We want a robotic lawn mower in our own range, for people with a family garden of up to 500 m² who are done with pushing. It should run for an hour on a charge, cut a strip at least 250 mm wide, and let the owner set the grass anywhere from 20 to 50 mm. Slopes of 30 percent have to be fine. On one side it must cut at least as far out as the wheel on that side tracks, or people will be out with a trimmer every week. Changing the blade and setting the height should need no tools.

It has to work with the dock and boundary wire we already sell. The dock's two contacts are 98 mm apart, 108 mm above the ground, and give 29.2 V at up to 3 A. Keep the mower within 720 mm long, 520 wide and 300 high, and under 12 kg. It lives outside in rain and sun all season. It must pass IEC 60335-2-107, and I want the blade standing still within 2 seconds of someone hitting stop or lifting the mower. People are rough: allow 200 N where they pick it up, 150 N on the stop control, and a 60 N shove from a root against the front of the cutter.

We don't own a factory. A contract plastics moulder will make and assemble it, 20,000 a year. Their moulds can have slides, but no collapsing or unscrewing cores, and assembly is by hand at benches with electric drivers and small presses. Our service desk has to be able to take the drive out as one unit.

**Design reasoning**

I start with the slope, because it sizes the drive. I budget 10.4 kg, so the mower weighs 102 N. A 30 percent slope pulls back with 29 N, and I allow 15 N for rolling in grass. That is 44 N at a wheel radius of 98 mm, or 4.3 Nm in all and 2.2 Nm per wheel. In a turn on the slope one wheel may briefly carry nearly all of it. So I want 3 Nm rated and 6 Nm peak at each wheel.

**Where the wheels and the blade go**

Two driven rear wheels steer by their difference in speed, and one ball caster carries the nose. Two casters at the front corners would look steadier, but four contacts on a rigid chassis leave one drive wheel light on every bump. Three contacts always stand.

For the cutter I compare two 125 mm discs with one large blade. Two discs need two motors, two seals and a shared height guide, and they leave an uncut strip between them unless they are staggered. One three-pointed blade of 280 mm does the work with one motor. If it sat on the centre line, its tip would stop 56 mm inside the tread's outer edge at 196 mm. So I move its axis 62 mm to the right, and the tip reaches 202 mm, 6 mm past the track.

Lengthways the blade is boxed in. Its circle begins 120 mm ahead of the axle, the wheel lugs end at 98 mm, and the deck and guard walls stand between. At the front, the deck's edge curves round the caster: 408 mm on the centre line, against 412 mm for the rear of the ball's sweep. The battery lies 155 mm ahead of the axle, which puts about two thirds of its 1 kg on the driven wheels.

**Setting the height without moving the dock contacts**

I could raise and lower the chassis on its wheels, but the contacts must stay at 108 mm. So the blade motor moves instead. It stands in a glass-filled nylon cup that slides on two 8 mm steel rods, and an M12 screw with a knob under the hood lifts it. The nut is bought, since the moulder has no unscrewing cores. The travel is 45 mm, for blade heights of 15 to 60 mm. The thread locks itself, and an O-ring drags on the screw against shaking. The price is 45 / 1.75, or about 26 turns from end to end.

The rod beside the screw does the guiding. It is 37 mm from the screw, and its bushes span 52 mm, so the slide would jam only at a friction coefficient above 52 / (2 × 37) = 0.7. The second rod runs in a slot and only stops rotation.

A closed deck with a comb in front hangs from the cup and always reaches 4 mm below the blade. A 60 N shove on the comb loads the lower bush with 60 × 123 / 42 = 176 N. With the cup at the top, the worst position, that bends the rod to about 80 MPa, which is easy for stainless steel that yields near 200.

**Blade drive**

A 200 W brushless motor at 3,600 rpm gives 200 / 377 = 0.53 Nm straight to the blade, with no belt or gears. I expect ordinary mowing to take about 50 W. A thermistor limits full power to some minutes. The blade is hardened steel, bevelled on both flanks of each point, so it can run either way. It snaps onto a nylon hub by two catches and is driven by two pins. The owner squeezes the catches to take it off.

**Wheel drive inside the wheel**

A 25 W brushed motor at about 3,750 rpm has to come down to 42 rpm, or 0.43 m/s. A 90:1 worm would be compact, but at perhaps 45 percent efficiency it would take over 20 W per side on the slope. Three spur stages (12:60, 12:54, 13:52) give 90:1 at about 85 percent. The motor's 60 mNm then becomes 4.6 Nm, above the rated 3.

At the 6 Nm peak the last mesh carries 6 / 0.0325 = 185 N. On 7.4 mm of shared face at module 1.25, with a form factor of 0.3, that is 67 MPa in the nylon pinion, and half of that at the rated torque. Moist glass-filled nylon breaks near 100 MPa, but how long warm teeth last under repeated load isn't shown and needs an endurance run. The motor pinion and output wheel are sintered steel. The first idler is acetal and the second is PA6-GF30.

The gearbox reaches into the hollow wheel. The tread's middle plane is at 151 mm, between the two 6001 bearings at 137 and 157 mm, so the weight doesn't hang on an overhung shaft. Both gearboxes screw to one housing under the chassis. Five screws release it: two from below at the front, and three from above behind the body.

**Pieces and how they're made**

At 20,000 a year nearly everything large is injection moulded, with walls of 2.5 to 3 mm, draft, and bosses for thread-forming screws. The chassis, deck and drive housing are PP-GF30 for stiffness. The body, guard and covers are PP. The hood and stop key are ASA, for the sun. The treads are TPE, moulded onto their cores. The caster is one bent 8 mm stainless rod with a ball of two welded PP halves. Even with half the mower's weight on it, the rod sees about 51 × 52 / 49 = 54 MPa at the upper bend beside the ball, about a quarter of its yield.

**Stopping, lifting and rain**

The stop key is the highest point. It hangs by four posts, each over a normally closed switch, so a press on any edge opens one. A hard press goes through panel and board to a rib in the body, and on to the chassis. The caster drops 15 mm when the nose is lifted, which opens a reed switch in the same loop. An open loop or a broken wire drops a latch. The latch brakes the wheels and puts the blade motor across a 0.7 ohm resistor.

The main board sits under a gasketed lid. Cables leave upward through grommets. The battery pocket drains, and its cover laps over the rim. Eight lithium iron phosphate cells charge to 29.2 V, which is what the dock gives. The charge lead joins on the battery's side of the power switch, so the dock can't feed a mower that is switched off.

**Assembly**

The chassis is the base. Rods, cup, guard, deck and knob go on first, then board and lid, battery and cover, and the caster. The body arrives with panel and hood already on it. The nose insert slides in from the front, and the drive unit hangs from below. Wheels come next, and the blade last.

**Check against the brief**

- Cutting width 250 mm: met, 280 at the blade and about 257 through the comb's open front.
- Cutting height 20 to 50 mm: met, 15 to 60, by hand.
- Cut as far out as the wheel tracks: to be tested. The blade's tip reaches 6 mm past the track, but the comb's opening ends about 20 mm inside it. The outermost grass has to pass under the deck's wall, 4 mm below the blade, and spring up again to be cut. If it stays down, the comb's opening must widen to the track. The skirt stands about 45 mm further out, so a strip stays along a wall.
- One hour: met with a new pack on the assumed mean draw, 76.8 Wh / 65 W = 1.18 h. The draw itself is to be tested, and so is the pack's ageing: below 65 Wh, 85 percent of new, the hour is missed.
- 500 m²: to be tested. One charge sweeps about 510 m² before overlap and turns, so it needs several runs.
- 30 percent slope: torque met, 2.2 Nm against 3 rated. Grip on wet grass is to be tested.
- Size: met. It is 640 mm long with the ball turned forward, about 460 wide and 272 high, against 720, 520 and 300.
- Mass under 12 kg: met on the budget of 10.4.
- Dock: met in spacing and height. The mower's contact springs are screwed on 56 mm apart, bow outward from there and touch the dock 98 mm apart, at 108 mm. They sit back in a slot 11 mm high; whether the dock's contacts reach them there has to be checked on its drawing.
- Boundary wire: to be tested. Two pick-up coils at the front corners read its signal.
- Tool-free blade change: met by the snap fit. The squeeze force is to be tested.
- 200 N at the grip: about 100 N on each of two tail screws, to be tested. 150 N on the stop key: to be tested. 60 N on the comb: met in the rods; the moulded deck, cup and rod sockets are to be tested.
- Blade still in 2 s: estimated at 1.6 s from the moment the loop opens, to be tested. A 1 ohm resistor would take 1.8 s, which is a thin margin. The motor makes 0.53 / 9 × 377 = 22 V at full speed, and 1 ohm would let 15 A flow, so the winding adds about 0.5 ohm. With 0.7 ohm the current starts at 22 / 1.2 = 18 A. Blade, hub and rotor have about 0.002 kg m², so they fall to 30 percent of their speed, where the phases are shorted, in 0.8 s instead of 1.0. A 30 A relay and the 23 A plug bear that current; the motor's maker has to confirm that its magnets do. A lift by the tail is missed: it opens no switch, and only 0.4 s would be left to recognise it.
- IEC 60335-2-107 and rain: to be tested. The right side, with the blade tip about 45 mm inside the skirt, is the place to probe first. A child's hand can reach that far, and under a rim 55 mm up it would go in almost level with the highest blade. So the guard's outer rim there reaches down to 30 mm, and runs up toward the nose to ride over roots. It stays about 33 mm outside the blade's reach. The guard's wall nearer the blade stays up, because the outermost grass passes under it. A small flat hand may still fit under 30 mm. If the probe then touches the blade, the rim must come lower still.
- Sun all season: not shown. The body is PP and the panel surround PC-ABS, so both need UV-stabilised grades and a weathering test.
- Moulds and benches: open. No piece has a moulded thread, but the moulder must confirm that slides free every undercut. Drivers and small presses can't weld the ball or solder the rain sensor's pins: he needs a welder, or its halves a snap joint, and a soldering iron.
- Drive out as one unit: met, five screws and a plug on each motor.

Two weak spots remain. Lifting by the tail grip works no switch. The processor has to recognise it from the tilt and from both wheels running free, which is weaker than the wired loop. A lift by the grip must therefore open a switch in that loop. What has to be worked out is a bar that every hand in the grip presses, its travel and spring, and a sealed switch behind it that 200 N can't crush. And the wheels have no mechanical brake. Shorted motors and gear friction hold the mower on a slope, so it may creep. How fast it does at 30 percent has to be worked out; if they don't hold it, the motors need a holding brake, which isn't drawn.

The model that follows doesn't have the tail's switch yet. Like the blade brake and the guard's low rim, it keeps someone from being hurt, so please don't order moulds until the switch is drawn and all three are tested.

design.py (build123d, millimetres) builds the pieces and their assembly, and ends with product, the parts list, where each made piece names the folder of its shop programs. Its other words: bodies: what moves as one, the first standing still; joins: how the copies of a body hold; joints: a tree, each at 0 in the pose drawn; holds_by: the pair that keeps a setting, or hand, or load; lifted: off the floor for this move; stops: copies that meet at the end of a range; couples: gears, screws, belts and cables; rolls: how it runs on the floor; springs: their two ends; cables: drawn only; order: each copy with the way it comes from, and how far; show: about six seconds of the product at work; along: threaded on before the wire is fixed; slings: cloth or cord fast to two bodies; bends: pressed aside as the other moves; yearly: how many are made in a year; spec: the ratings, loads, sizes and flows of such a product; turn: leaves its place by turning; drives: what moves each axis. Part 1 of 3:

FILE: design.py
"""Robotic lawn mower: two driven rear wheels, a ball caster and one three-point blade. X points forward from the axle, Y to the left."""

import math
from bisect import bisect
from functools import cache

from build123d import *


# ---------------------------------------------------------------- axes
AXLE_Z = 98
WHEEL_Y, WHEEL_WIDTH = 151, 90
BLADE_X, BLADE_Y, BLADE_Z, BLADE_R = 260, -62, 60, 140
HEIGHT_TRAVEL = 45
STEM_X, TRAIL, BALL_R = 477, 25, 40
CASTER_DROP = 15
HINGE_X, HINGE_Z, HOOD_OPENS = 45, 230, 38

# ---------------------------------------------------------------- skin
WALL, THIN, SEAT_LAND = 3, 2.5, 2.9
HOOD_WALL = 2.8
SEAM = 0.6
HOOD_RISE = 7.5  # the hood's dome above the body's top
# x, height on the centre line, fall at 100 mm to the side
DOME = [(-70, 205, 24), (-30, 241, 24), (0, 256, 24), (40, 263, 27), (100, 266, 29), (160, 266, 28), (220, 263, 27), (300, 254, 26),
        (380, 237, 25.5), (440, 216, 24.5), (480, 196, 23), (520, 168, 21), (560, 132, 19)]
SPINE_HALF, SPINE_HIGH, SPINE_END = 32, 1.5, 400
# x, y where the flank leaves the dome, y and z of the shoulder, slope of the flank at the shoulder
FLANK = [(-72, 20, 164, 197, 0), (-46, 32, 164, 210, 0), (-5, 55, 164, 217, 0.05), (25, 76, 164, 216, 0.1), (55, 97, 165, 207, 0.15),
         (84, 113, 167, 189, 0.3), (108, 124, 171, 164, 0.5), (132, 133, 181, 143, 0.5), (160, 142, 196, 136, 0.4), (205, 156, 214, 137, 0.25),
         (265, 172, 223, 131, 0.2), (320, 182, 225, 119, 0.3), (370, 188, 222, 104, 0.6), (420, 190, 220, 88, 1), (470, 190, 220, 78, 1),
         (560, 190, 220, 30, 1)]
LEFT_DROOP = 9  # the left fender stays below the hood's line
# The shoulder and the skirt's step are creases without a blend
# Round the body from the tail along the right side: x, y of the foot; z and width of the skirt's step; x, y, z of the flank's top
SIDES = [(-53, 0, 60, 0, -50, 0, 125), (-53, -70, 60, 0, -50, -70, 125), (-53, -125, 60, 0, -50, -125, 125), (-52, -153, 60, 0, -49, -152, 125),
         (-47, -167, 60, 0, -45, -164, 125), (-33, -171, 60, 0, -33, -168, 125), (0, -173, 58, 0, 0, -168, 125), (52, -183, 55, 1, 52, -168, 125),
         (105, -205, 54, 4, 108, -171, 130), (150, -229, 58, 4, 155, -189, 150), (210, -246, 65, 3, 210, -209, 158), (275, -247, 67, 3, 270, -218, 152),
         (335, -237, 68, 2, 330, -220, 142), (385, -223, 72, 1.5, 380, -212, 134), (425, -210, 90, 1, 423, -204, 135), (452, -200, 116, 0, 451, -197, 140),
         (469, -187, 130, 0, 466, -185, 148), (483, -161, 142, 0, 479, -159, 158), (507, -115, 158, 0, 499, -113, 174), (526, -62, 170, 0, 511, -61, 186),
         (534, 0, 174, 0, 516, 0, 190),
         (526, 62, 170, 0, 511, 61, 186), (507, 115, 158, 0, 499, 113, 174), (483, 161, 142, 0, 479, 159, 158), (469, 187, 130, 0, 466, 185, 148),
         (452, 200, 116, 0, 451, 197, 140), (425, 207, 90, 1, 423, 202, 135), (385, 211, 72, 1.5, 382, 204, 140), (335, 212, 68, 2, 333, 202, 152),
         (275, 211, 67, 3, 275, 196, 170), (210, 204, 65, 3, 210, 186, 175), (150, 192, 58, 3, 152, 173, 165), (105, 180, 54, 3, 106, 164, 130),
         (52, 169, 55, 1, 52, 160, 125), (0, 164, 58, 0, 0, 160, 125), (-33, 163, 60, 0, -33, 160, 125), (-47, 159, 60, 0, -45, 156, 125),
         (-52, 145, 60, 0, -49, 144, 125), (-53, 118, 60, 0, -50, 118, 125), (-53, 66, 60, 0, -50, 66, 125)]
FOOT_Z, SKY_Z = 20, 300
# Right half of the lower edge of panel and hood, from the tail: x, y, lean of the bevel in degrees
SHIELD = [(-14, 0, 15), (-10, -27, 15), (4, -56, 15), (32, -86, 15), (64, -109, 15), (100, -128, 15), (140, -144, 15), (220, -170, 14), (303, -188, 14),
          (376, -196, 14), (420, -197, 16), (445, -195, 20), (461, -188, 25), (471, -173, 27), (482, -151, 28), (499, -110, 30), (512, -60, 30), (517, 0, 30)]
SEAM_Z, SEAM_LEAN = 200, 0.3
SEAM_LINE = [(50, -135), (78, -103), (102, -71), (118, -35), (122, 0)]  # between hood and panel, at SEAM_Z
# The body's lower edge: the wheel arch, then the skirt; x, z
ARCH = [(-60, 188), (-5, 202), (35, 199), (73, 183), (96, 159), (108, 130)]
RIM = [(112, 36), (150, 42), (213, 51), (283, 57), (341, 61), (394, 67), (436, 77), (475, 82)]
FOOT = [(481, 72), (485, 64), (488, 61.6), (492, 61), (512, 62), (570, 66)]
WELL_Y = 96
# The opening for the nose insert, and the caster's arch below it: y, z of the right half
NOSE = [(-76, 78), (-106, 90), (-113, 101), (-96, 127), (-80, 133), (-42, 137), (0, 138)]
CASTER_ARCH = [(-96, 50), (-84, 70), (-66, 99), (0, 99)]
NOSE_FRAME, SLOT_BROW = (4.5, 0.9), (104, 6)  # the sunk band round the insert: width, depth; the one over its slot: length, height
SLOT_HALF, SLOT_Z, SLOT_HIGH, SLOT_BACK = 79, 108, 11, 504
SLIT = [(409, 78), (451, 90), (477, 92)]  # x, z
FLUTES = [((-26, 94), (35, 92)), ((-20, 100), (42, 97)), ((-10, 106), (49, 102)), ((8, 111.5), (56, 106)), ((8, 116), (63, 110))]  # fine grooves on each fender
HOOD_GRIP, HOOD_GRIP_Z = ((352, 205), (64, 58), 8), 128  # a finger recess under the hood's left edge

# ---------------------------------------------------------------- chassis and covers
FLOOR_Z, SHELF_Z, CASTER_ROOF_Z = 88, 150, 110  # undersides of the floor, the shelf over the drive unit and the caster's well
FLOOR = [(98, -94), (114, -102), (114, -181), (150, -202), (210, -223), (260, -227), (276, -227), (335, -221), (385, -208), (428, -192), (448, -170), (448, 170),
         (428, 190), (385, 197), (335, 198), (275, 196), (210, 187), (150, 174), (114, 163), (114, 102), (98, 94)]
SHELF_TAIL, SHELF_HALF, BOSS_Z = -88, 94, 101
STEP = (98, 92)  # x of the wall between floor and shelf, at its foot and its head
WELL = (414, 497, 76)  # the caster's well: back, front, half width
BODY_POSTS = [(186, -136), (170, 126), (428, -152), (428, 152)]
BODY_FEET, TAIL_Z = [(-60, -72), (-60, 72)], SHELF_Z + 4
TRAY_PROP = (20, 0)
DRAINS = [(105, -70), (105, -22), (105, 22), (105, 70), (130, 58), (187, -50), (187, 25), (160, -185), (436, -95), (300, 172), (146, 147)]
DRAIN_BEAD = (DRAINS[-1], (36, 26), 11)
HOUSING_FRONT_SCREWS, HOUSING_REAR_SCREWS = [(82, -62), (82, 62)], [(-81, -62), (-81, 0), (-81, 62)]
GUARD_SCREWS = [(128, -115), (205, -193), (340, -188), (345, 80), (245, 79)]
INSERT_SCREWS = [(490, -62), (490, 62)]
PANEL_SCREWS = [(25, -57), (25, 57), (58, -69), (58, 69)]
HINGE_SCREWS = [(x, y) for x in (121, 165) for y in (-42, 42)]
COILS, COIL_EAR, COIL_Z = [(426, -118), (426, 118)], 12, 91.5
REED_AT, REED_EAR, REED_Z, REED_LONG = (STEM_X - 17, 0), 9, 157, 20
CATCH_AT, CATCH_Z, STRIKER_Z = (440, 0), 198, 195.5
STRAP_Y, STRAP_ENDS, STRAP_LOOP_Z = -30, [(188, 245), (216, 235)], 188  # x, z of its boss in the hood and in the body
DRIVE_GROMMET = (40, 0)
PILOT, CLEAR, BOSS = 3.3, 4.6, 8.4  # for 4.2 thread-forming screws
SMALL_PILOT, SMALL_CLEAR, SMALL_BOSS = 2.3, 3.2, 6  # for 2.9 thread-forming screws
DECK_R = 153
GUARD_GATE, PANEL_GATE = (BLADE_X - DECK_R + 6, BLADE_Y), (PANEL_SCREWS[0][0] + 2.9, PANEL_SCREWS[0][1])  # chassis and body have room for their stubs
DECK = [(BLADE_X, BLADE_Y, DECK_R), (388, -168, 20), (396, 71, 20)]
CURL_AT = (110.5, -194)
DECK_LIP = [(100, -172), (99, -196), (116, -201), (150, -221), (210, -238), (275, -239), (335, -229), (388, -214), (388, -150), (200, -120)]
DECK_FOOT, DECK_SLOPE, GUARD_RIM_Z = (100, 41), 0.085, 30
GROMMET_HOLE, VENT_HOLE = 22, 14  # every plug of the harness passes a grommet's hole
GASKET, SQUEEZE, FOAM, FOAM_SQUEEZE = 2, 0.4, 3, 1  # solid rubber under the motors; closed-cell EPDM foam, 0.25 N/mm, on the long rims
TRAY_Z = 215
HINGE_HALF, HINGE_TOP_Z, HINGE_SHEET, HINGE_PLAY = 51.5, 245, 1.52, 0.15
BATTERY_AT, BATTERY, BATTERY_PLUG = (155, -13.5), (70, 108, 60), (-3, 26)
POCKET_AT, POCKET, POCKET_TOP_Z = (155, 0), (71, 136), 119
COVER_TOP_Z = 157
COVER_SCREWS, COVER_LAP = [(155, -80), (155, 80)], 4
SWITCH_AT, COVER_GROMMET = (140, 54), (172, 53)
BAY_AT, BAY, BAY_TOP_Z = (306, 86), (180, 120), 119
LID_Z, LID_TOP_Z = BAY_TOP_Z + FOAM - FOAM_SQUEEZE, 153
LID_END_SCREWS = [(BAY_AT[0] + i * (BAY[0] / 2 + 8.5), BAY_AT[1] + j * 40) for i in (-1, 1) for j in (-1, 1)]
LID_SIDE_SCREWS = [(BAY_AT[0], BAY_AT[1] + j * (BAY[1] / 2 + 8.5)) for j in (-1, 1)]
LID_SCREWS = LID_END_SCREWS + LID_SIDE_SCREWS
BOARD, BOARD_Z, BOARD_THICK = (164, 104), 106, 1.6
BOARD_HOLES = [(i * 76, j * 46) for i in (-1, 1) for j in (-1, 1)]
# On the main board, from its middle
BOARD_RESTS, BUZZER_AT = [(-7, -48), (-44, 49), (-78, 8), (78, -5)], (62, 38)
LID_GROMMETS = {"battery": (-68, -14), "blade": (-8, -38), "rear": (-58, 28), "front": (64, 0)}
# The ways through each kind of grommet: x, y, diameter of the cable
WAYS = {"battery": [(0, 2, 2.6), (0, -2, 2.6), (-4.5, 0, 2)], "blade": [(-2.3, 0, 4.5), (2.7, 0, 3.5)], "rear": [(-1.4, -2.5, 4), (-1.4, 2.5, 4), (2.9, 0, 4)],
        "front": [(2.6, -2.9, 2.5), (-0.9, -3.8, 2.5), (4.1, 0.3, 1.4), (3.4, 2.3, 1.4), (1.7, 3.7, 1.4), (-0.4, 4.1, 1.4), (-3.4, 2.3, 1.4), (-4.1, 0.3, 1.4)],
        "drive": [(0, -2.5, 4), (0, 2.5, 4)]}
PLUGS = {"battery": (-74, -14), "phases": (-17, -44), "halls": (4, -45), "right drive": (-74, 24), "left drive": (-58, 45), "panel": (-52, 24),
         "lift": (76, 24), "left coil": (76, 12), "right coil": (76, 0), "charge": (76, -14)}

# ---------------------------------------------------------------- control panel
POD = [(-5, 0), (-2, -29), (9, -51), (61, -35), (64, 0)]
STOP = [(-1.5, 0), (1.3, -27), (46, -21), (48, 0)]
MAT = [(-0.8, -28.6), (9.6, -50), (60.2, -34.4), (63.2, 0)]
POD_CROWN, POD_R = (27, 0, 271.5), 125
POD_Z, STOP_TRAVEL = 251, 1.5
STOP_POSTS, STOP_SPRING_AT, STOP_SPRING_LONG = [(10, -16), (10, 16), (38, -12), (38, 12)], (24, 0), 13
STOP_POST_D, STOP_HOLE = 5.66, 6.1
KEYS = [(20, -35), (45, -29), (55, 0), (45, 29), (20, 35)]
LAMPS = [(29, -36), (29, 36)]
SWITCH_HIGH = 5.15  # a 6 x 6 x 5 tactile switch
PANEL_BOARD_Z, PANEL_BOARD_HOLES, PANEL_PLUG = 238.3, [(6, 0), (24, -19), (24, 19), (46, 0)], (72, 21)
RAIN_PINS, RAIN_Z = [(75, -4), (75, 4)], 264.5
DRIP_X, DRIP_HALF = 86, 42
CONTACT_Y = 28
CONTACT = ((12, 15, 15.9), (24, -48), 0.46, 8, 1.6)  # flats, turns between them, sheet, width, inner radius
HINGE_ROD, HINGE_EYE = 154, 5.2

# ---------------------------------------------------------------- drive unit; gearbox sizes run outward from its plate
GEARBOX_Y = 96
HOUSING_Z, HOUSING_END = (50, SHELF_Z - FOAM + FOAM_SQUEEZE), 84
HOUSING_TAIL, HOUSING_FRONT = (-71, -73.5, 58), (72, 74.5, 14)  # x at the bottom, x at the top, corner radius
STAGES = [(0.8, 12, 60), (1, 12, 54), (1.25, 13, 52)]  # module, pinion, wheel: 90 to 1, greased for life
SHIFT, BACKLASH = 0.3, 0.14
STAGE_WAYS = [-65, -16, 99]  # degrees from each wheel's axis to its pinion's
GEAR_SCREWS = [(-47, 40), (-44, -24), (44, -26), (62, 28)]
CASE_ROOF, BEARING_Z, SEAL_Z, HUB_Z, SHAFT_END = 37.5, (37, 57), 66, 76, 94
PIN_Z, SHOULDER_Z, IDLER_BORE, OUTPUT_HUB = 1.5, 36.8, 4.12, 16
SPIGOT_PLAY, CORD, GLAND = 0.15, 2, (1.55, 2.5)  # the plate's spigot, the O-ring round it, and that ring's room: across, along
GEAR_LEVELS = {"motor pinion": (5, 13.5), "first wheel": (6, 13), "first pinion": (14.2, 22.2), "second wheel": (15, 22.3), "second pinion": (24, 32), "output wheel": (24.6, 33)}
MOTOR_R, MOTOR_LONG, MOTOR_PITCH = 19, 57, 25
BEARING_SEAT_D, GEAR_FLAT, WHEEL_FLAT = 12.01, 4, 4.5
HOUSING_BAR, HOUSING_DENT = ((52, 0), (7, 90)), ((16, 0), (28, 88))  # underneath: middle, size
HOUSING_DRAIN = (26, 0)

# ---------------------------------------------------------------- wheels, outward from their middle plane
TREAD_R, LUG_R, LUGS, LUG_TURN = 93, 98.4, 14, 19.3
CORE_R, WEB_Z, FACE_R, FACE_Z, FACE_CROWN, FACE_TURN = 89.7, 25, 72.5, 45, 9, 92
ARM_WIDE, TREAD_PARTING, RIM_GROOVE_R = 38, 3, 81

# ---------------------------------------------------------------- cutting unit, about the blade's axis
CUP_R, CUP_TOP_Z = 37.5, 171
ROD_R, ROD_TURN, LEAD_AT = 53, 40, (55, 0)
RODS = [(way * ROD_R * math.cos(math.radians(ROD_TURN)), way * ROD_R * math.sin(math.radians(ROD_TURN))) for way in (1, -1)]
LEAD_PITCH, NUT_Z, NUT_FLATS, NUT_HIGH = 1.75, 157.1, 18, 10.8  # an M12 nut
SOCKET_Z, GUIDE_ROOF_Z, ROD_Z, ROD_LONG = 99, 196, 90.5, 120
BUSH_Z = (SOCKET_Z + HEIGHT_TRAVEL + 1, GUIDE_ROOF_Z - 1)  # the ends of the carrier's sleeve
BUSH_BORE = 8.2  # of the carrier's and the caster's bushes as bought: it closes when they are pressed in
SCALE_AT, SCALE_WIDE, SCALE_STEP = (19, 37.5), 12, 5
GUIDE_SCREWS = [(-39, 38), (-8, -54), (46, -37), (71, 27)]
DRAG_Z = 200.2  # the floor of the drag ring's seat
GUIDE_GROMMET, GUIDE_GROMMET_TURN = (-20, 18), -45
SPINDLE_SCREWS = [(i * 16, j * 16) for i in (-1, 1) for j in (-1, 1)]
BLADE_THICK, BLADE_TURN, BEVEL, BEVEL_LAND = 1.9, 40, 25, 0.3
BLADE_ARM = [(42, 37), (81, 41), (BLADE_R - 0.1, 4)]  # along an arm, to its side
BLADE_BOSS_R, BLADE_BOSS_HIGH = 45, 1.2
SPIGOT_R, DRIVE_PIN_R, CATCH_R, CATCH_TURN = 23.4, 31, 43, 10
BLADE_BORE, DRIVE_HOLE = 47.3, 7.4
HUB_PLATE_Z, SPINDLE_END_Z, SPINDLE_STEP_Z, KNOB_Z = 77.5, 66.2, 77.4, 203

# ---------------------------------------------------------------- the deck that rises and falls with the blade, in the mower's frame
DECK_GAP, DECK_EDGE_Z, COMB_ROOT_Z = 5, BLADE_Z - 4, 68
DECK_ROOF = [(36, FLOOR_Z), (39, 86.5), (53, 86.5), (126, 80)]  # distance from the blade's axis, height of the upper side
COMB = [(405, -179), (401, -146), (408, -122), (420, -98), (420, -62), (415, -34), (408, -8), (408, 12), (417, 42), (427, 62), (427, 86)]
COMB_PITCH, TOOTH = 11, (7, 3.8)
DECK_RIBS, DECK_RIB_Z = [(-68, 148), (-25, 156), (0, 155), (30, 166), (95, 146.5), (160, 146.5), (235, 146.5)], 70  # angle, reach

# ---------------------------------------------------------------- caster
ARM_Y, ARM_Z, ARM_BEND_R, STEM_TOP_Z, STEM_D = -46, 88, 12, 169, 7.938  # 5/16 inch rod
TOWER_TOP_Z, ROLLER_SEAT, SPACER = 145, 14, (11.112, 1.5)  # 7/16 inch tube


# ---------------------------------------------------------------- curves and skins
def through(rows, x):
    """The values at x on smooth curves through rows (x, value, value, ...)."""
    k = min(max(bisect([r[0] for r in rows], x) - 1, 0), len(rows) - 2)
    a, b, c, d = rows[max(k - 1, 0)], rows[k], rows[k + 1], rows[min(k + 2, len(rows) - 1)]
    h = c[0] - b[0]
    t = (x - b[0]) / h

    def slope(p, q, r, i):
        if p is q or q is r:
            return (r[i] - p[i]) / (r[0] - p[0])
        return ((q[i] - p[i]) / (q[0] - p[0]) * (r[0] - q[0]) + (r[i] - q[i]) / (r[0] - q[0]) * (q[0] - p[0])) / (r[0] - p[0])

    return [(1 + 2 * t) * (1 - t) ** 2 * b[i] + t * (1 - t) ** 2 * h * slope(a, b, c, i) + t * t * (3 - 2 * t) * c[i] + t * t * (t - 1) * h * slope(b, c, d, i)
            for i in range(1, len(b))]


def ease(t):
    t = min(max(t, 0), 1)
    return t * t * (3 - 2 * t)


def dome_z(x, y):
    crown, fall = through(DOME, x)
    return crown - fall * (y / 100) ** 2


def hood_z(x, y):
    """The dome with the low spine that runs forward from the keypad."""
    return dome_z(x, y) - SPINE_HIGH * ease((SPINE_END - x) / 200) * (1 - ease((SPINE_HALF + 14 - abs(y)) / 24))


def top_z(x, y):
    """The body's top: under the hood it follows the dome, outside it sweeps down to fender and shoulder."""
    edge, shoulder, high, slope = through(FLANK, x)
    sunk = HOOD_RISE + SPINE_HIGH * ease((SPINE_END - x) / 200)
    droop = LEFT_DROOP * ease((y - 70) / 90) * ease((130 - x) / 110)
    y = abs(y)
    if y < edge:
        return dome_z(x, y) - sunk - droop
    if y > shoulder:
        return high - slope * (y - shoulder) - droop
    start, start_slope, run = dome_z(x, edge) - sunk, dome_z(x, edge + 0.5) - dome_z(x, edge - 0.5), shoulder - edge
    t = (y - edge) / run
    return start + (high - start) * ease(t) + run * t * (1 - t) * ((1 - t) * start_slope + t * slope) - droop


def below(height, xs, ys, inset=0.0):
    """The solid under a sculpted surface, which is moved in along its normal by inset."""
    def point(x, y):
        normal = Vector(height(x - 3, y) - height(x + 3, y), height(x, y - 3) - height(x, y + 3), 6).normalized()
        return Vector(x, y, height(x, y)) - normal * inset

    def section(x):
        points = [point(x, y) for y in ys(x)]
        return Wire([Edge.make_spline(points, parameters=list(range(len(points))))])

    return Solid.extrude(Shell.make_loft([section(x) for x in xs]).face(), (0, 0, -400))


def both_sides(half):
    return [-v for v in half[:0:-1]] + list(half)


@cache
def under_dome(inset=0.0):
    return below(hood_z, range(-40, 541, 20), lambda x: both_sides([0, 10, 20, 30, 40, 51, 64, 80, 100, 124, 151, 180, 210]), inset)


@cache
def under_top(inset=0.0):
    def across(x):
        edge, shoulder = through(FLANK, x)[:2]
        return both_sides([edge * f for f in (0, 0.25, 0.48, 0.68, 0.83, 0.93, 1)] + [edge + (shoulder - edge) * f for f in (0.2, 0.4, 0.6, 0.8, 1)]
                          + [shoulder + out for out in (12, 27, 46)])

    return below(top_z, range(-68, 548, 15), across, inset)


def inward(points):
    """The level unit vectors that point into an anticlockwise ring of points."""
    flat = [Vector(p[0], p[1]) for p in points]
    ways = [(b - a).normalized() * (c - b).length + (c - b).normalized() * (b - a).length for a, b, c in zip(flat[-1:] + flat, flat, flat[1:] + flat[:1])]
    return [Vector(-w.Y, w.X).normalized() for w in ways]


def girdle(rings, joints):
    """A solid through closed rings of points, one above another; the first and the last are level. Its patches meet at the points numbered in joints."""
    steps = [0.0]
    for a, b in zip(rings[0], rings[0][1:] + rings[0][:1]):
        steps.append(steps[-1] + (b - a).length)

    def belt(ring):
        whole, closed = Edge.make_spline(ring, periodic=True, parameters=steps), ring + ring[:1]
        return [Edge.make_spline(closed[a:b + 1], [whole.tangent_at(closed[a]), whole.tangent_at(closed[b])], parameters=steps[a:b + 1], scale=False)
                for a, b in zip(joints, joints[1:] + [len(ring)])]

    belts = [belt(ring) for ring in rings]
    patches = [Face.make_surface_from_curves(*pair) for low, high in zip(belts, belts[1:]) for pair in zip(low, high)]
    return Solid(Shell(patches + [Face(Wire(belts[0])), Face(Wire(belts[-1]))])).fix()


@cache
def within_sides(inset=0.0):
    rings = [[], [], [], [], []]
    for (x, y, step, ledge, *top), way in zip(SIDES, inward(SIDES)):
        foot, top = Vector(x, y, FOOT_Z), Vector(*top)
        lean = 0.03 * (step - FOOT_Z) if ledge else ((top - foot).dot(way)) * (step - FOOT_Z) / (top.Z - FOOT_Z)
        lip = Vector(x, y, step - inset / 2) + way * lean
        thick = inset * math.hypot(1, (top - lip).dot(way) / (top.Z - step))
        points = (foot + way * inset, lip + way * inset, lip + way * (ledge + thick + 0.3) + Vector(0, 0, 3), top + way * thick,
                  Vector(top.X, top.Y, SKY_Z) + way * (thick + 0.03 * (SKY_Z - top.Z)))
        for ring, point in zip(rings, points):
            ring.append(point)
    return girdle(rings, [0, 3, 7, 11, 15, 17, 23, 25, 29, 33, 37])


@cache
def within_shield(inset=0.0):
    rows = SHIELD + [(x, -y, lean) for x, y, lean in SHIELD[-2:0:-1]]
    rings = [[], [], [], []]
    for (x, y, lean), way in zip(rows, inward(rows)):
        slope = math.tan(math.radians(lean))
        edge = Vector(x, y, dome_z(x, y) - HOOD_RISE) + way * inset * math.hypot(1, slope)
        low, high = edge - way * 14 * slope - Vector(0, 0, 14), edge + way * 20 * slope + Vector(0, 0, 20)
        for ring, point in zip(rings, (Vector(low.X, low.Y, FOOT_Z) - way * 8, low, high, Vector(high.X, high.Y, SKY_Z))):
            ring.append(point)
    return girdle(rings, [0, 3, 7, 11, 14, 20, 23, 27, 31])


# ---------------------------------------------------------------- features that moulded pieces share
def level(z):
    return Plane.XY.offset(z)


def mirrored(half):
    """A whole outline from its right half; points on the centre line stand once."""
    return list(half) + [(x, -y) for x, y in half[::-1] if y]


def arched(half):
    """The same for an outline across the mower, given as y, z."""
    return list(half) + [(-y, z) for y, z in half[::-1] if y]


def peg(d, z0, z1, at=(0, 0), draft=1.0):
    """A boss or a core pin: d across at z0, narrowing toward z1 by its draft."""
    high, base = abs(z1 - z0), Plane((*at, z0), x_dir=(1, 0, 0), z_dir=(0, 0, z1 - z0))
    return Solid.make_cone(d / 2, d / 2 - high * math.tan(math.radians(draft)), high, base) if draft else Solid.make_cylinder(d / 2, high, base)


def bore(d, z0, z1, at=(0, 0)):
    return peg(d, z0, z1, at, 0)


def outline(points, radius=0.0):
    face = Face(Wire.make_polygon([(*p, 0) for p in points]))
    return face.fillet_2d(radius, face.vertices()) if radius else face


def panel_of(at, size, radius, grown=0.0):
    """A rectangle with round corners."""
    x, y = size[0] / 2 + grown, size[1] / 2 + grown
    return outline([(at[0] + i * x, at[1] + j * y) for i, j in ((-1, -1), (1, -1), (1, 1), (-1, 1))], radius + grown)


def wrap(circles, grown=0.0):
    """The outline of a belt round circles (x, y, r), listed anticlockwise."""
    circles = [(x, y, r + grown) for x, y, r in circles]
    spot = lambda c, a: Vector(c[0] + c[2] * math.cos(a), c[1] + c[2] * math.sin(a))
    pairs = list(zip(circles, circles[1:] + circles[:1]))
    ways = [math.atan2(b[1] - a[1], b[0] - a[0]) - math.acos((a[2] - b[2]) / math.hypot(b[0] - a[0], b[1] - a[1])) for a, b in pairs]
    edges = []
    for (a, b), before, way in zip(pairs, ways[-1:] + ways, ways):
        edges += [Edge.make_three_point_arc(spot(a, before), spot(a, before + (way - before) % math.tau / 2), spot(a, way)), Edge.make_line(spot(a, way), spot(b, way))]
    return Face(Wire(edges))


def drafted(face, z0, z1, draft=1.0):
    """The outline at z0, drawn to z1 and narrowing by its draft."""
    face = face.moved(Location((0, 0, z0)))
    face = face if face.normal_at().Z * (z1 - z0) > 0 else -face
    straight = Solid.extrude(face, (0, 0, z1 - z0))
    if not draft:
        return straight
    return straight.draft([f for f in straight.faces() if abs(f.normal_at().Z) < 0.5], Plane((0, 0, z0), z_dir=(0, 0, z1 - z0)), draft)


def wall(face, thick, z0, z1, draft=0.6):
    """A closed wall that stands on z0 round the outline, thinning as it rises; face(grown) gives the outline."""
    return drafted(face(thick), z0, z1, draft) - drafted(face(0), z0, z1, -draft)


def seat(d, floor, mouth, at=(0, 0)):
    """A moulded bore that grips: straight at its floor, with draft toward its mouth."""
    land = floor + math.copysign(SEAT_LAND, mouth - floor)
    return [bore(d, floor, land, at), peg(d, land, mouth, at, -0.55)]


def bush_seats(at, z0, z1):
    """The bore for a flanged bush 8.2 x 10 x 10 at each end of a boss."""
    return [*seat(9.9, z0 + 9.2, z0, at), peg(9.3, z0 + 9.2, z1 - 9.2, at, 0.6), *seat(9.9, z1 - 9.2, z1, at)]


def rib(a, b, z0, z1, root=2.2, draft=0.6, end_z=None):
    """A rib from a to b that stands on z0; with end_z it runs down to that height at b, as a gusset."""
    a, b = Vector(*a), Vector(*b)
    along = (b - a).normalized()
    across = Vector(-along.Y, along.X)

    def end(at, top, lean):
        thin = abs(top - z0) * math.tan(math.radians(draft))
        foot, tip = at + Vector(0, 0, z0), at + along * lean * thin + Vector(0, 0, top)
        return Wire.make_polygon([foot - across * root / 2, foot + across * root / 2, tip + across * (root / 2 - thin), tip - across * (root / 2 - thin)])

    return Solid.make_loft([end(a, z1, 1), end(b, z1 if end_z is None else end_z, -1)], ruled=True)


def polar(r, degrees, at=(0, 0)):
    return at[0] + r * math.cos(math.radians(degrees)), at[1] + r * math.sin(math.radians(degrees))


def turned(points):
    """A piece revolved about Z from its half section, as r, z."""
    return Solid.revolve(Face(Wire.make_polygon([(r, 0, z) for r, z in points])), 360, Axis.Z)


def flatted(d, flat, z0, z1, both=True):
    """A round with flats at the distance flat from its axis."""
    return bore(d, z0, z1) & Solid.make_box(flat + (flat if both else d), 2 * d, z1 - z0, Plane((-flat if both else -d, -d, z0)))


def about_blade(at):
    return BLADE_X + at[0], BLADE_Y + at[1]


def on_board(at):
    return BAY_AT[0] + at[0], BAY_AT[1] + at[1]


def post_z(at):
    """Where a post of the chassis meets its boss in the body."""
    return round(top_z(*at)) - 19


def around(count, start=0.0):
    return [start + k * 360 / count for k in range(count)]


def tube(outside, inside, z0, z1):
    return turned([(inside / 2, z0), (outside / 2, z0), (outside / 2, z1), (inside / 2, z1)])


def profile_across(face, half):
    """A side view, drawn as x, z, that runs half to each side."""
    return Plane.XZ.location * drafted(face, -half, half, 0)


def sector(points, middle, degrees):
    """A half section, as r, z, revolved through a few degrees about middle."""
    return Solid.revolve(Face(Wire.make_polygon([(*polar(r, middle - degrees / 2), z) for r, z in points])), degrees, Axis.Z)


def catches(section, wide, turns):
    """Snap arms that hang from the first point of their section and narrow toward the barb."""
    (r, root), tip = section[0], min(z for _, z in section)
    arm = sector(section, 0, 30) & drafted(panel_of((r, 0), (20, wide), 0), root, tip, 0.7)
    return [arm.rotate(Axis.Z, turn) for turn in turns]


# ---------------------------------------------------------------- body, hood, panel and nose: each is an outer form less its hollow
@cache
def below_rim():
    with BuildPart() as cut:
        with BuildSketch(Plane.XZ):
            with BuildLine():
                Spline(*RIM)
                Polyline(RIM[-1], *FOOT, (FOOT[-1][0], 0), (-100, 0), (-100, ARCH[0][1]), ARCH[0])
                Spline(*ARCH)
                Line(ARCH[-1], RIM[0])
            make_face()
        extrude(amount=300, both=True)
        # Between the wheels the tail comes down to the shelf, with the grip in its middle
        with BuildSketch(Plane.YZ.offset(-110)):
            Polygon(*arched([(-WELL_Y - 5, 220), (-WELL_Y, TAIL_Z), (-56, TAIL_Z), (-48, 186), (0, 186)]), align=None)
        extrude(amount=225, mode=Mode.SUBTRACT)
        with BuildSketch(Plane.YZ.offset(480)):
            Polygon(*arched([(-100, 10), *CASTER_ARCH]), align=None)
        extrude(amount=90)
    return cut.part


def nose_opening(grown=0.0):
    with BuildPart() as opening:
        with BuildSketch(Plane.YZ.offset(484)) as sketch:
            Polygon(*arched(NOSE), align=None)
            fillet(sketch.vertices().filter_by(lambda v: abs(v.X) > 90), 7)
            if grown:
                offset(amount=grown)
        extrude(amount=90)
    return opening.part


def nose_frame():
    return nose_opening(NOSE_FRAME[0]) - within_sides(NOSE_FRAME[1])


def corner_slit(side):
    """The lens-shaped slit under each front corner; side is -1 on the right."""
    (x0, z0), (x1, z1), (x2, z2) = SLIT
    with BuildPart() as slit:
        with BuildSketch(Plane.XZ.offset(-side * 158)):
            with BuildLine():
                ThreePointArc((x0, z0 + 0.8), (x1, z1 + 3), (x2, z2 + 0.8))
                ThreePointArc((x0, z0 - 0.8), (x1, z1 - 3), (x2, z2 - 0.8))
                Line((x0, z0 - 0.8), (x0, z0 + 0.8))
                Line((x2, z2 - 0.8), (x2, z2 + 0.8))
            make_face()
        extrude(amount=150, dir=(0, side, 0))
    return slit.part


def flute(start, end):
    """A fine groove that follows the fender and deepens toward the panel."""
    a, b = Vector(*start), Vector(*end)
    sections = []
    for k in range(4):
        x, y, _ = a + (b - a) * k / 3
        z = top_z(x, y) - 0.45 - 0.2 * k
        sections.append(Wire.make_polygon([(x, y, z), (x, y - 3, z + 4), (x, y + 3, z + 4)]))
    return Solid.make_loft(sections, ruled=True)


@cache
def body_form():
    with BuildPart() as outer:
        add(under_top())
        add([flute((a[0], side * a[1]), (b[0], side * b[1])) for a, b in FLUTES for side in (-1, 1)], mode=Mode.SUBTRACT)
        # Under hood and panel: the tray, the battery's window, the knob's hole and the catch's well
        window = outline(mirrored([(-4, -31), (7, -53), (20, -68), (38, -78), (100, -78), (112, -89), (201, -89)]), 5)
        add(drafted(window, 275, TRAY_Z), mode=Mode.SUBTRACT)
        cheek = HINGE_HALF + HINGE_PLAY + 1.4  # these ribs carry the rod, and keep the hood in the middle
        add([rib((HINGE_X - 9, y), (HINGE_X + 9, y), TRAY_Z - 1, HINGE_Z + 3, 2.8) for y in (-cheek, cheek)])
        add(rib((TRAY_PROP[0] - 10, 0), (TRAY_PROP[0] + 16, 0), TRAY_Z - 1, PANEL_BOARD_Z - 0.2, 2.4))  # it backs the panel under the stop key
        with BuildSketch(Plane.XZ):
            with Locations((HINGE_X, HINGE_Z + 10)):
                SlotCenterToCenter(20, 5.1, rotation=90)
        extrude(amount=HINGE_HALF + 8, both=True, mode=Mode.SUBTRACT)
        add(drafted(wrap([(*about_blade(LEAD_AT), 42), (*about_blade(SCALE_AT), 17)]), 260, 200), mode=Mode.SUBTRACT)
        add([drafted(panel_of(*HOOD_GRIP), 175, HOOD_GRIP_Z, 2), peg(20, 230, CATCH_Z, CATCH_AT, 2), bore(12.4, CATCH_Z + 1, STRIKER_Z, CATCH_AT)], mode=Mode.SUBTRACT)
        add(peg(SMALL_PILOT + 0.1, STRIKER_Z + 1, STRIKER_Z - 17, CATCH_AT, 0.5), mode=Mode.SUBTRACT)
        add([bore(CLEAR, TRAY_Z + 1, TRAY_Z - 4, at) for at in PANEL_SCREWS] + [bore(3.4, TRAY_Z + 1, TRAY_Z - 0.7, PANEL_GATE)], mode=Mode.SUBTRACT)
        add(within_sides(), mode=Mode.INTERSECT)
        # Two feet on the tail, with gussets
        for x, y in BODY_FEET:
            add(drafted(panel_of((x + 3, y), (19, 19), 2), TAIL_Z - 2, TAIL_Z + WALL))
            add([rib((x + 14.5, y + v), (x - 5, y + v), TAIL_Z + 1, TAIL_Z + 28, 2.4, end_z=TAIL_Z + 4) for v in (-7, 7)])
            add(drafted(panel_of((x, y), (7, 5), 2.4), TAIL_Z - 3, TAIL_Z + WALL + 1, 0), mode=Mode.SUBTRACT)
    with BuildPart() as hollow:
        add(under_top(WALL))
        tray = outline(mirrored([(-7, -32), (4.5, -55), (18, -70.5), (37, -81.2), (68, -81.2)]), 5)
        well = drafted(panel_of(CATCH_AT, (25.4, 25.4), 9), 230, CATCH_Z - 2.7, 2)
        add([drafted(tray, 275, TRAY_Z - WALL), well, peg(17.4, CATCH_Z - 1, STRIKER_Z - THIN, CATCH_AT, 2)], mode=Mode.SUBTRACT)
        add([peg(SMALL_BOSS + 1, STRIKER_Z - 1, STRIKER_Z - 14.5, CATCH_AT), drafted(panel_of(*HOOD_GRIP, 2.8), 175, HOOD_GRIP_Z - 2.8, 2)], mode=Mode.SUBTRACT)
        add([rib((-56, y), (92, y), 245, SHELF_Z + 6, 3.2, 0.55) for y in (-88, 88)], mode=Mode.SUBTRACT)
        # The grip: a second wall, tied to the tail's
        add([rib((-36, -58), (-36, 58), 240, 188, 2.8)] + [rib((-56, y), (-36, y), 240, 189, 2.6) for y in (-45, -15, 15, 45)], mode=Mode.SUBTRACT)
        strap_x, strap_z = STRAP_ENDS[1]
        bosses = [(at, post_z(at)) for at in BODY_POSTS] + [((strap_x, STRAP_Y), strap_z)]
        add(rib((strap_x, STRAP_Y - 40), (strap_x, STRAP_Y + 28), 262, strap_z + 2, 2.6), mode=Mode.SUBTRACT)
        add([peg(BOSS + 0.9, z + 26, z, at) for at, z in bosses], mode=Mode.SUBTRACT)
        add([peg(PILOT, z - 1, z + 14, at, 0.5) for at, z in bosses])
        add(within_sides(WALL), mode=Mode.INTERSECT)
        add(below_rim())
    return outer.part, hollow.part


def make_body():
    outer, hollow = body_form()
    with BuildPart() as body:
        add(outer)
        add(hollow, mode=Mode.SUBTRACT)
        add([nose_opening(), corner_slit(-1), corner_slit(1)], mode=Mode.SUBTRACT)
        add(nose_frame(), mode=Mode.SUBTRACT)
    return body.part


def behind_seam(shift):
    def ring(z):
        seam = [Vector(x + shift + (SEAM_Z - z) * SEAM_LEAN, y, z) for x, y in mirrored(SEAM_LINE)]
        return Wire([Edge.make_spline(seam), *Wire.make_polygon([seam[-1], (0, 170, z), (-55, 170, z), (-55, -170, z), (0, -170, z), seam[0]], close=False).edges()])

    return Solid.make_loft([ring(SHELF_Z), ring(SKY_Z + 10)], ruled=True)


@cache
def shield():
    with BuildPart() as outer:
        add(within_shield())
        add(under_dome(), mode=Mode.INTERSECT)
    with BuildPart() as hollow:
        add(within_shield(HOOD_WALL))
        add(under_dome(HOOD_WALL), mode=Mode.INTERSECT)
        add(under_top(-SEAM))
    return outer.part, hollow.part


@cache
def hood_form():
    with BuildPart() as hollow:
        add(shield()[1])
        add(behind_seam(SEAM))
        # Bosses for the hinge, the strap and the catch's magnet
        bosses = [(at, HINGE_TOP_Z) for at in HINGE_SCREWS] + [((STRAP_ENDS[0][0], STRAP_Y), STRAP_ENDS[0][1])]
        add([peg(BOSS + 0.5, 266, z, at) for at, z in bosses] + [peg(14.6, 225, CATCH_Z, CATCH_AT)], mode=Mode.SUBTRACT)
        add([peg(PILOT, z - 1, z + 13, at, 0.5) for at, z in bosses])
        add([bore(10.15, CATCH_Z - 1, CATCH_Z + 3, CATCH_AT), peg(8.8, CATCH_Z + 2, hood_z(*CATCH_AT) - 4.4, CATCH_AT)])
    return shield()[0], hollow.part


def make_hood():
    outer, hollow = hood_form()
    with BuildPart() as hood:
        add(outer)
        add(hollow, mode=Mode.SUBTRACT)
    return hood.part


def under_crown(rise=0.0):
    """The ball whose cap the keys and their rim share."""
    x, y, z = POD_CROWN
    return Solid.make_sphere(POD_R + rise, Plane((x, y, z - POD_R), x_dir=(0, 0, -1), z_dir=(0, 1, 0)))


def key_top(at):
    return POD_CROWN[2] - POD_R + math.sqrt(POD_R ** 2 - math.dist(at, POD_CROWN[:2]) ** 2)


def pod_outline(grown=0.0):
    face = outline(mirrored(POD), 8)
    return Face(face.outer_wire().offset_2d(grown)) if grown else face


def stop_outline(grown=0.0):
    face = outline(mirrored(STOP), 3)
    return Face(face.outer_wire().offset_2d(grown, Kind.INTERSECTION)) if grown else face


def key_outlines(grown=0.0):
    """Five keys round three sides of the stop key."""
    with BuildSketch() as keys:
        add(pod_outline(grown - 3))
        add(stop_outline(0.8 - grown), mode=Mode.SUBTRACT)
        Rectangle(40, 2 * (27.5 - grown), mode=Mode.SUBTRACT)
        with Locations((33, 0)):
            Rectangle(1.8 - 2 * grown, 120, mode=Mode.SUBTRACT)
        with Locations((56, -14), (56, 14)):
            Rectangle(24, 1.8 - 2 * grown, mode=Mode.SUBTRACT)
    return keys.faces().sort_by(SortBy.AREA)[-5:]


@cache
def panel_form():
    floor = POD_Z + 2.5
    with BuildPart() as outer:
        add(shield()[0])
        add(behind_seam(-SEAM), mode=Mode.INTERSECT)
        add(drafted(pod_outline(0.6), POD_Z - 6, 275, 2) & under_crown(-0.4))
        add(drafted(pod_outline(-2.1), 276, floor), mode=Mode.SUBTRACT)
        add([drafted(key, floor + 1, POD_Z - 1, 0) for key in key_outlines(0.25)], mode=Mode.SUBTRACT)
        add(peg(7.6, floor - 1, floor + 2, STOP_SPRING_AT, 5))
        add([bore(STOP_HOLE, floor + 1, POD_Z - 1, at) for at in STOP_POSTS] + [peg(4, floor + 3, floor, STOP_SPRING_AT, 5)], mode=Mode.SUBTRACT)
        add(drafted(panel_of((POD[0][0] - 1, 0), (12, 4), 0), 276, floor + 0.1), mode=Mode.SUBTRACT)  # the keys' recess drains to the tail
        # The rain sensor's dish
        add(drafted(panel_of((RAIN_PINS[0][0], 0), (9, 19), 4.4), 270, RAIN_Z, 5), mode=Mode.SUBTRACT)
        add([bore(2.6, RAIN_Z + 1, RAIN_Z - 7, at) for at in RAIN_PINS] + [peg(3.1, RAIN_Z, RAIN_Z - 0.6, at, 30) for at in RAIN_PINS], mode=Mode.SUBTRACT)
    with BuildPart() as hollow:
        add(shield()[1])
        add(drafted(pod_outline(0.3), 272, POD_Z), mode=Mode.SUBTRACT)
        add(drafted(pod_outline(2), POD_Z - 12, POD_Z, 3))
        # Bosses, and the ribs that keep the hinge rod down
        add([peg(BOSS + 1.4, 260, TRAY_Z, at) for at in PANEL_SCREWS] + [peg(6.4, 268, RAIN_Z - 6, at) for at in RAIN_PINS], mode=Mode.SUBTRACT)
        add([peg(SMALL_BOSS + 0.3, POD_Z + 1, PANEL_BOARD_Z + BOARD_THICK, at) for at in PANEL_BOARD_HOLES], mode=Mode.SUBTRACT)
        add([rib((HINGE_X - 6, y), (HINGE_X + 6, y), 260, HINGE_Z + 2.6, 2.2) for y in (-HINGE_HALF - 9, HINGE_HALF + 9)], mode=Mode.SUBTRACT)
        add(rib((DRIP_X, -DRIP_HALF), (DRIP_X, DRIP_HALF), 267, POD_Z + 1, 1.9), mode=Mode.SUBTRACT)  # rain from the seam drips off here, ahead of the board
        add([peg(PILOT, TRAY_Z - 1, hood_z(*at) - 4, at, 0.5) for at in PANEL_SCREWS])
        add([peg(SMALL_PILOT, PANEL_BOARD_Z + 1, POD_Z, at, 0.5) for at in PANEL_BOARD_HOLES])
    return outer.part, hollow.part


def make_panel_surround():
    outer, hollow = panel_form()
    with BuildPart() as panel:
        add(outer)
        add(hollow, mode=Mode.SUBTRACT)
    return panel.part


def mat_outline(inset=0.0):
    face = outline(mirrored(MAT), 7)
    return Face(face.outer_wire().offset_2d(-inset)) if inset else face


def make_keypad():
    board = PANEL_BOARD_Z + BOARD_THICK
    switch = board + SWITCH_HIGH
    with BuildPart() as keypad:
        add([drafted(key, POD_Z, 275, 0) for key in key_outlines()])
        add(under_crown(), mode=Mode.INTERSECT)
        # A closed mat keeps rain from the board: its skirt presses a bead on the panel, and it grips the four bosses
        add(drafted(mat_outline(), POD_Z + 0.35, board, 0) - drafted(mat_outline(1.2), POD_Z + 0.35, POD_Z, 0))
        add(drafted(mat_outline(1.8), POD_Z - 1.5, board, 0), mode=Mode.SUBTRACT)
        add([peg(5, POD_Z - 1, switch, at, 3) for at in KEYS] + [peg(14, POD_Z - 1, switch, at) for at in STOP_POSTS])
        add([bore(2.7, POD_Z - 2, 275, at) for at in LAMPS] + [bore(SMALL_BOSS - 0.4, POD_Z - 2, POD_Z, at) for at in PANEL_BOARD_HOLES], mode=Mode.SUBTRACT)
        # In a well under each post of the stop key, a pad on its switch takes up the overtravel
        add([peg(11.6, POD_Z, switch + 1.2, at) for at in STOP_POSTS], mode=Mode.SUBTRACT)
        add([peg(6, switch + 1, switch + THIN, at, 3) for at in STOP_POSTS])
    return keypad.part


def make_stop_key():
    """It floats on its spring, and hangs by four posts in short, loose holes, with a switch under each. Pressed at any edge it rocks by 2 degrees
    about the far washers, where the holes allow 9, and the near posts go down 1.1 of the 0.65 that a switch needs."""
    foot, seat = POD_Z + 2.5 + STOP_TRAVEL, POD_Z + 2.5 + STOP_SPRING_LONG
    with BuildPart() as key:
        add(drafted(stop_outline(), foot, 275))
        add(drafted(stop_outline(-1.8), foot, 275) & under_crown(-1.6), mode=Mode.SUBTRACT)
        # The posts and the spring's seat
        add([peg(STOP_POST_D, POD_Z, 275, at, -0.55) for at in STOP_POSTS] + [peg(11.4, 275, seat, STOP_SPRING_AT)])
        add([peg(SMALL_PILOT, POD_Z, key_top(at) - 2.4, at, 0.5) for at in STOP_POSTS] + [peg(7.4, seat, seat + 3.3, STOP_SPRING_AT)], mode=Mode.SUBTRACT)
        add(under_crown(0.4), mode=Mode.INTERSECT)
        # The crease across the key
        add(drafted(panel_of((31, 0), (1.4, 40), 0.5), 275, POD_Z + 12, 0) - under_crown(-0.1), mode=Mode.SUBTRACT)
    return key.part


def make_stop_spring():
    with BuildPart() as spring:
        with BuildSketch():
            Circle(5)
            Circle(4.1, mode=Mode.SUBTRACT)
        extrude(amount=STOP_SPRING_LONG)
    return spring.part


def make_rain_electrode():
    with BuildPart() as pin:
        with BuildSketch(Plane.XZ) as section:
            Polygon((0, 1.2), (2.3, 1.2), (2.3, 0), (1.25, 0), (1.25, -28), (0, -28), align=None)
            fillet(section.vertices().filter_by(lambda v: v.X > 2 and v.Y > 1), 0.8)
        revolve()
    return pin.part


def make_panel_board():
    with BuildPart() as board:
        with BuildSketch():
            Polygon(*panel_board_outline(), align=None)
            with Locations(*PANEL_BOARD_HOLES):
                Circle(SMALL_CLEAR / 2, mode=Mode.SUBTRACT)
            with Locations(*RAIN_PINS):
                Circle(1.4, mode=Mode.SUBTRACT)
        extrude(amount=BOARD_THICK)
    return board.part


def panel_board_outline():
    return mirrored([(-1, -29), (9, -49), (40, -44), (80, -34)])

@cache
def insert_form():
    """Pulled forward: the hollow lies behind the nose's skin."""
    slot = lambda grown: panel_of((0, SLOT_Z), (2 * SLOT_HALF, SLOT_HIGH), 2, grown)
    ahead = lambda solid: Plane.YZ.location * solid
    with BuildPart() as outer:
        add(within_sides())
        add(nose_opening(-SEAM), mode=Mode.INTERSECT)
        add(ahead(drafted(outline(arched([(-100, 10), *CASTER_ARCH])), 480, 580, 0)), mode=Mode.SUBTRACT)
        add(ahead(drafted(slot(0), 535, SLOT_BACK)), mode=Mode.SUBTRACT)
        brow = panel_of((0, SLOT_Z + SLOT_HIGH / 2), (SLOT_BROW[0], 2 * SLOT_BROW[1]), 4)
        add(ahead(drafted(brow, 535, SLOT_BACK)) - within_sides(NOSE_FRAME[1]), mode=Mode.SUBTRACT)
        add([ahead(bore(5.15, SLOT_BACK + 1, SLOT_BACK - 4, (y, SLOT_Z))) for y in (-CONTACT_Y, CONTACT_Y)], mode=Mode.SUBTRACT)
    with BuildPart() as hollow:
        add(within_sides(WALL))
        add(ahead(drafted(slot(2.4), 535, SLOT_BACK - 2.5)), mode=Mode.SUBTRACT)
        # Two forked tabs that screw under the chassis
        for x, y in INSERT_SCREWS:
            add(ahead(drafted(panel_of((y, CASTER_ROOF_Z - WALL / 2), (14, WALL + 0.2), 0), SLOT_BACK - 2, x - 5, 0.55)), mode=Mode.SUBTRACT)
            add(drafted(wrap([(x, y, CLEAR / 2), (x - 8, y, CLEAR / 2 + 0.2)]), CASTER_ROOF_Z - 4, CASTER_ROOF_Z + 1, 0))
    return outer.part, hollow.part


def make_nose_insert():
    outer, hollow = insert_form()
    with BuildPart() as insert:
        add(outer)
        add(hollow, mode=Mode.SUBTRACT)
    return insert.part


# ---------------------------------------------------------------- chassis, guards and covers
def under_shelf():
    """The room of the drive unit, behind the step and below the shelf."""
    return profile_across(outline([(STEP[0] + 2, FLOOR_Z - 20), (STEP[0], FLOOR_Z), (STEP[1], SHELF_Z), (-140, SHELF_Z), (-140, FLOOR_Z - 20)]), SHELF_HALF + 9)


def under_well():
    back, front, half = WELL
    return drafted(outline([(back + WALL, WALL - half), (front + 30, WALL - half), (front + 30, half - WALL), (back + WALL, half - WALL)], 9), FLOOR_Z, CASTER_ROOF_Z, 3)


def make_chassis():
    top, roof, shelf = FLOOR_Z + WALL, CASTER_ROOF_Z + WALL, SHELF_Z + WALL
    back, front, half = WELL
    blade, stem = (BLADE_X, BLADE_Y), (STEM_X, 0)
    sockets = [about_blade(at) for at in RODS + [LEAD_AT]]
    guide = [about_blade(at) for at in GUIDE_SCREWS]
    holders = [on_board(at) for at in BOARD_HOLES]
    ears, reed_ear = [(x + COIL_EAR, y) for x, y in COILS], (REED_AT[0] - REED_EAR, REED_AT[1])
    from_above = [(guide + ears, BOSS_Z), (COVER_SCREWS, POCKET_TOP_Z), (LID_SCREWS, LID_Z), (BODY_FEET, TAIL_Z), ([reed_ear], REED_Z)]
    posts = [(at, post_z(at)) for at in BODY_POSTS]
    (datum, datum_z), *slotted = posts
    slot = lambda at: wrap([(*polar(r, math.degrees(math.atan2(at[1] - datum[1], at[0] - datum[0])), at), CLEAR / 2 + 0.2) for r in (-1.4, 1.4)])
    widen = lambda high: 2 * high * math.tan(math.radians(1))
    with BuildPart() as chassis:
        # Floor with its rim, the step, the shelf and the caster's well
        add(drafted(outline(FLOOR), FLOOR_Z, top + 8))
        add(drafted(Face(outline(FLOOR).outer_wire().offset_2d(-WALL, Kind.INTERSECTION)), top + 8, top), mode=Mode.SUBTRACT)
        step = outline([(STEP[0] + WALL + 0.1, FLOOR_Z), (STEP[1] + WALL - 0.2, shelf), (SHELF_TAIL, shelf), (SHELF_TAIL - 1, FLOOR_Z)])
        add(profile_across(step, 120) & drafted(panel_of((10, 0), (200, 2 * SHELF_HALF), 1), FLOOR_Z, shelf + 1))
        add(drafted(outline([(back, -half), (front, -half), (front, half), (back, half)], 11), FLOOR_Z, roof, 3))
        for y in (-91.5, 91.5):
            add([rib((-42, y), (STEP[1] + 1, y), shelf - 1, shelf + 10, 2.2), rib((STEP[1], y - math.copysign(0.3, y)), (140, y - math.copysign(0.3, y)), top - 1, shelf + 9, 3.2, end_z=top + 2)])
        add([rib((STEP[1] + 2, y), (POCKET_AT[0] - POCKET[0] / 2 - 1, y), top - 1, shelf - 1, 3, end_z=POCKET_TOP_Z - 14) for y in (-45, 0, 45)])
        # The wall behind the grip, and the prop under the body's tray
        add([rib((-4, -62), (-4, 62), shelf - 1, 196, 2.8)] + [rib((-42, y), (-4, y), shelf - 1, 195, 2.6) for y in (-60.4, 60.4)])
        add([rib(polar(-9, a, TRAY_PROP), polar(9, a, TRAY_PROP), shelf - 1, TRAY_Z - WALL - 0.2 - a / 90, 3) for a in (0, 90)])
        add([under_shelf(), under_well()], mode=Mode.SUBTRACT)
        # Battery pocket and electronics bay
        add(wall(lambda grown: panel_of(POCKET_AT, POCKET, 2, grown), 2.7, top - 0.5, POCKET_TOP_Z))
        add(rib((POCKET_AT[0] - POCKET[0] / 2 - 1, 42.2), (POCKET_AT[0] + POCKET[0] / 2 + 1, 42.2), top - 1, top + 20))
        add(wall(lambda grown: panel_of(BAY_AT, BAY, 8, grown - 1.4), 2.8, top - 0.5, BAY_TOP_Z))
        # Ribs that carry the deck between axle and caster
        add([rib(a, b, top - 1, top + 18, 2.6) for a, b in (((139, -91), (181, -131)), ((193, -138), (421, -151)), ((193, 14), (back + 2, 14)), ((178, 126), (BAY_AT[0] - BAY[0] / 2, 112)))])
        add([rib(polar(43, a, blade), polar(reach, a, blade), top - 1, top + 6, 2.4) for a, reach in ((-75, 84), (-20, 150), (70, 80), (115, 83), (180, 68))])
        add(wall(lambda grown: panel_of(*DRAIN_BEAD, grown), 2.4, FLOOR_Z + 0.5, FLOOR_Z - 2, 3))
        # Baffles behind the body's corner slits
        add([rib((a[0], side * a[1]), (b[0], side * b[1]), FLOOR_Z + 1, FLOOR_Z - 16, 2.6) for a, b in (((391, 193), (427, 187.5)), ((426, 188), (445, 168))) for side in (-1, 1)])
        # The lip that keeps the drive housing's gasket in place
        add(drafted(housing_mouth(-4.7), SHELF_Z + 1, SHELF_Z - 3, 0) - drafted(housing_mouth(-6.4), SHELF_Z + 1, SHELF_Z - 3, 0))
        # Posts for the body, bosses, sockets and the caster's tower
        add([peg(16.4 + widen(z - top), top - 1, z + 2 * (at == datum), at) for at, z in posts])
        add([peg(BOSS + 0.3, top - 1, BOSS_Z, at) for at in GUARD_SCREWS + guide + ears])
        add([peg(12, shelf - 1, TAIL_Z, at) for at in BODY_FEET] + [peg(BOSS + 0.3, SHELF_Z + 1, TAIL_Z - 13, at) for at in BODY_FEET])
        add([peg(BOSS + 0.4, shelf - 1, shelf + 10, at) for at in HOUSING_FRONT_SCREWS] + [peg(BOSS + 0.3, roof - 1, roof + 10, at) for at in INSERT_SCREWS])
        add([peg(BOSS + 0.8, top - 1, z, at) for places, z in ((COVER_SCREWS, POCKET_TOP_Z), (LID_SCREWS, LID_Z)) for at in places])
        add([peg(SMALL_BOSS + 0.6, top - 1, BOARD_Z - 3, at) for at in holders] + [peg(16.6, top - 1, top + 8, at) for at in COILS])
        add([peg(3.6, top - 1, BOARD_Z - 0.2, on_board(at)) for at in BOARD_RESTS])
        add([peg(88, top - 1, top + 7, blade), peg(BOSS + 1.4, roof - 1, REED_Z, reed_ear), peg(16.4, roof - 1, TOWER_TOP_Z, stem)])
        add([peg(13.8, top - 1, SOCKET_Z, at) for at in sockets])
        add([rib(polar(6.5, a, stem), polar(32, a, stem), roof - 1, TOWER_TOP_Z - 6, 2.6, end_z=roof + 2) for a in (90, 135, 225, 270)])
        # Holes; one post locates the body, and the others are slotted toward it
        add([peg(11.4 + widen(z - top), FLOOR_Z, z - WALL, at) for at, z in posts] + [peg(9.1, datum_z + 2, datum_z, datum, 3)], mode=Mode.SUBTRACT)
        add([drafted(slot(at), z - WALL - 1, z + 1, 0) for at, z in slotted] + [bore(CLEAR, datum_z - WALL - 1, datum_z + 1, datum)], mode=Mode.SUBTRACT)
        add([bore(CLEAR, SHELF_Z, shelf, at) for at in HOUSING_REAR_SCREWS], mode=Mode.SUBTRACT)
        add([peg(PILOT, z, z + 11, at, 0.5) for places, z in ((GUARD_SCREWS, FLOOR_Z), (HOUSING_FRONT_SCREWS, SHELF_Z), (INSERT_SCREWS, CASTER_ROOF_Z)) for at in places], mode=Mode.SUBTRACT)
        add([peg(PILOT + 0.1, z, z - 10.8, at, 0.5) for places, z in from_above for at in places], mode=Mode.SUBTRACT)
        add([peg(5.4, FLOOR_Z, POCKET_TOP_Z - 13, at) for at in COVER_SCREWS + LID_SCREWS] + [peg(5.6, CASTER_ROOF_Z, REED_Z - 13, reed_ear)], mode=Mode.SUBTRACT)
        add([peg(SMALL_PILOT, BOARD_Z - 3, top, at, 0.5) for at in holders] + [peg(12.2, top, top + 8, at, -1) for at in COILS], mode=Mode.SUBTRACT)
        add([bore(83, top, top + 7, blade), bore(2 * CUP_R + 3, FLOOR_Z, top, blade)] + [bore(5, FLOOR_Z, top, at) for at in DRAINS], mode=Mode.SUBTRACT)
        add([bore(d, ROD_Z, SOCKET_Z, at) for at, d in zip(sockets, (7.92, 7.92, 8.8))] + bush_seats(stem, CASTER_ROOF_Z, TOWER_TOP_Z), mode=Mode.SUBTRACT)
        add([bore(GROMMET_HOLE, SHELF_Z, shelf, DRIVE_GROMMET), bore(GROMMET_HOLE + 6, SHELF_Z + THIN, shelf, DRIVE_GROMMET)], mode=Mode.SUBTRACT)
        add(bore(7, FLOOR_Z, FLOOR_Z + 0.7, GUARD_GATE), mode=Mode.SUBTRACT)
    return chassis.part


def under_deck_rim(rise=0.0):
    """What lies below the guard's lower edge, which climbs toward the nose."""
    z = lambda x: DECK_FOOT[1] + DECK_SLOPE * (x - DECK_FOOT[0]) + rise
    return profile_across(outline([(20, 0), (480, 0), (480, z(480)), (20, z(20))]), 320)


def deck_hollow():
    return drafted(wrap(DECK, -WALL), FLOOR_Z - WALL, 30, -2)
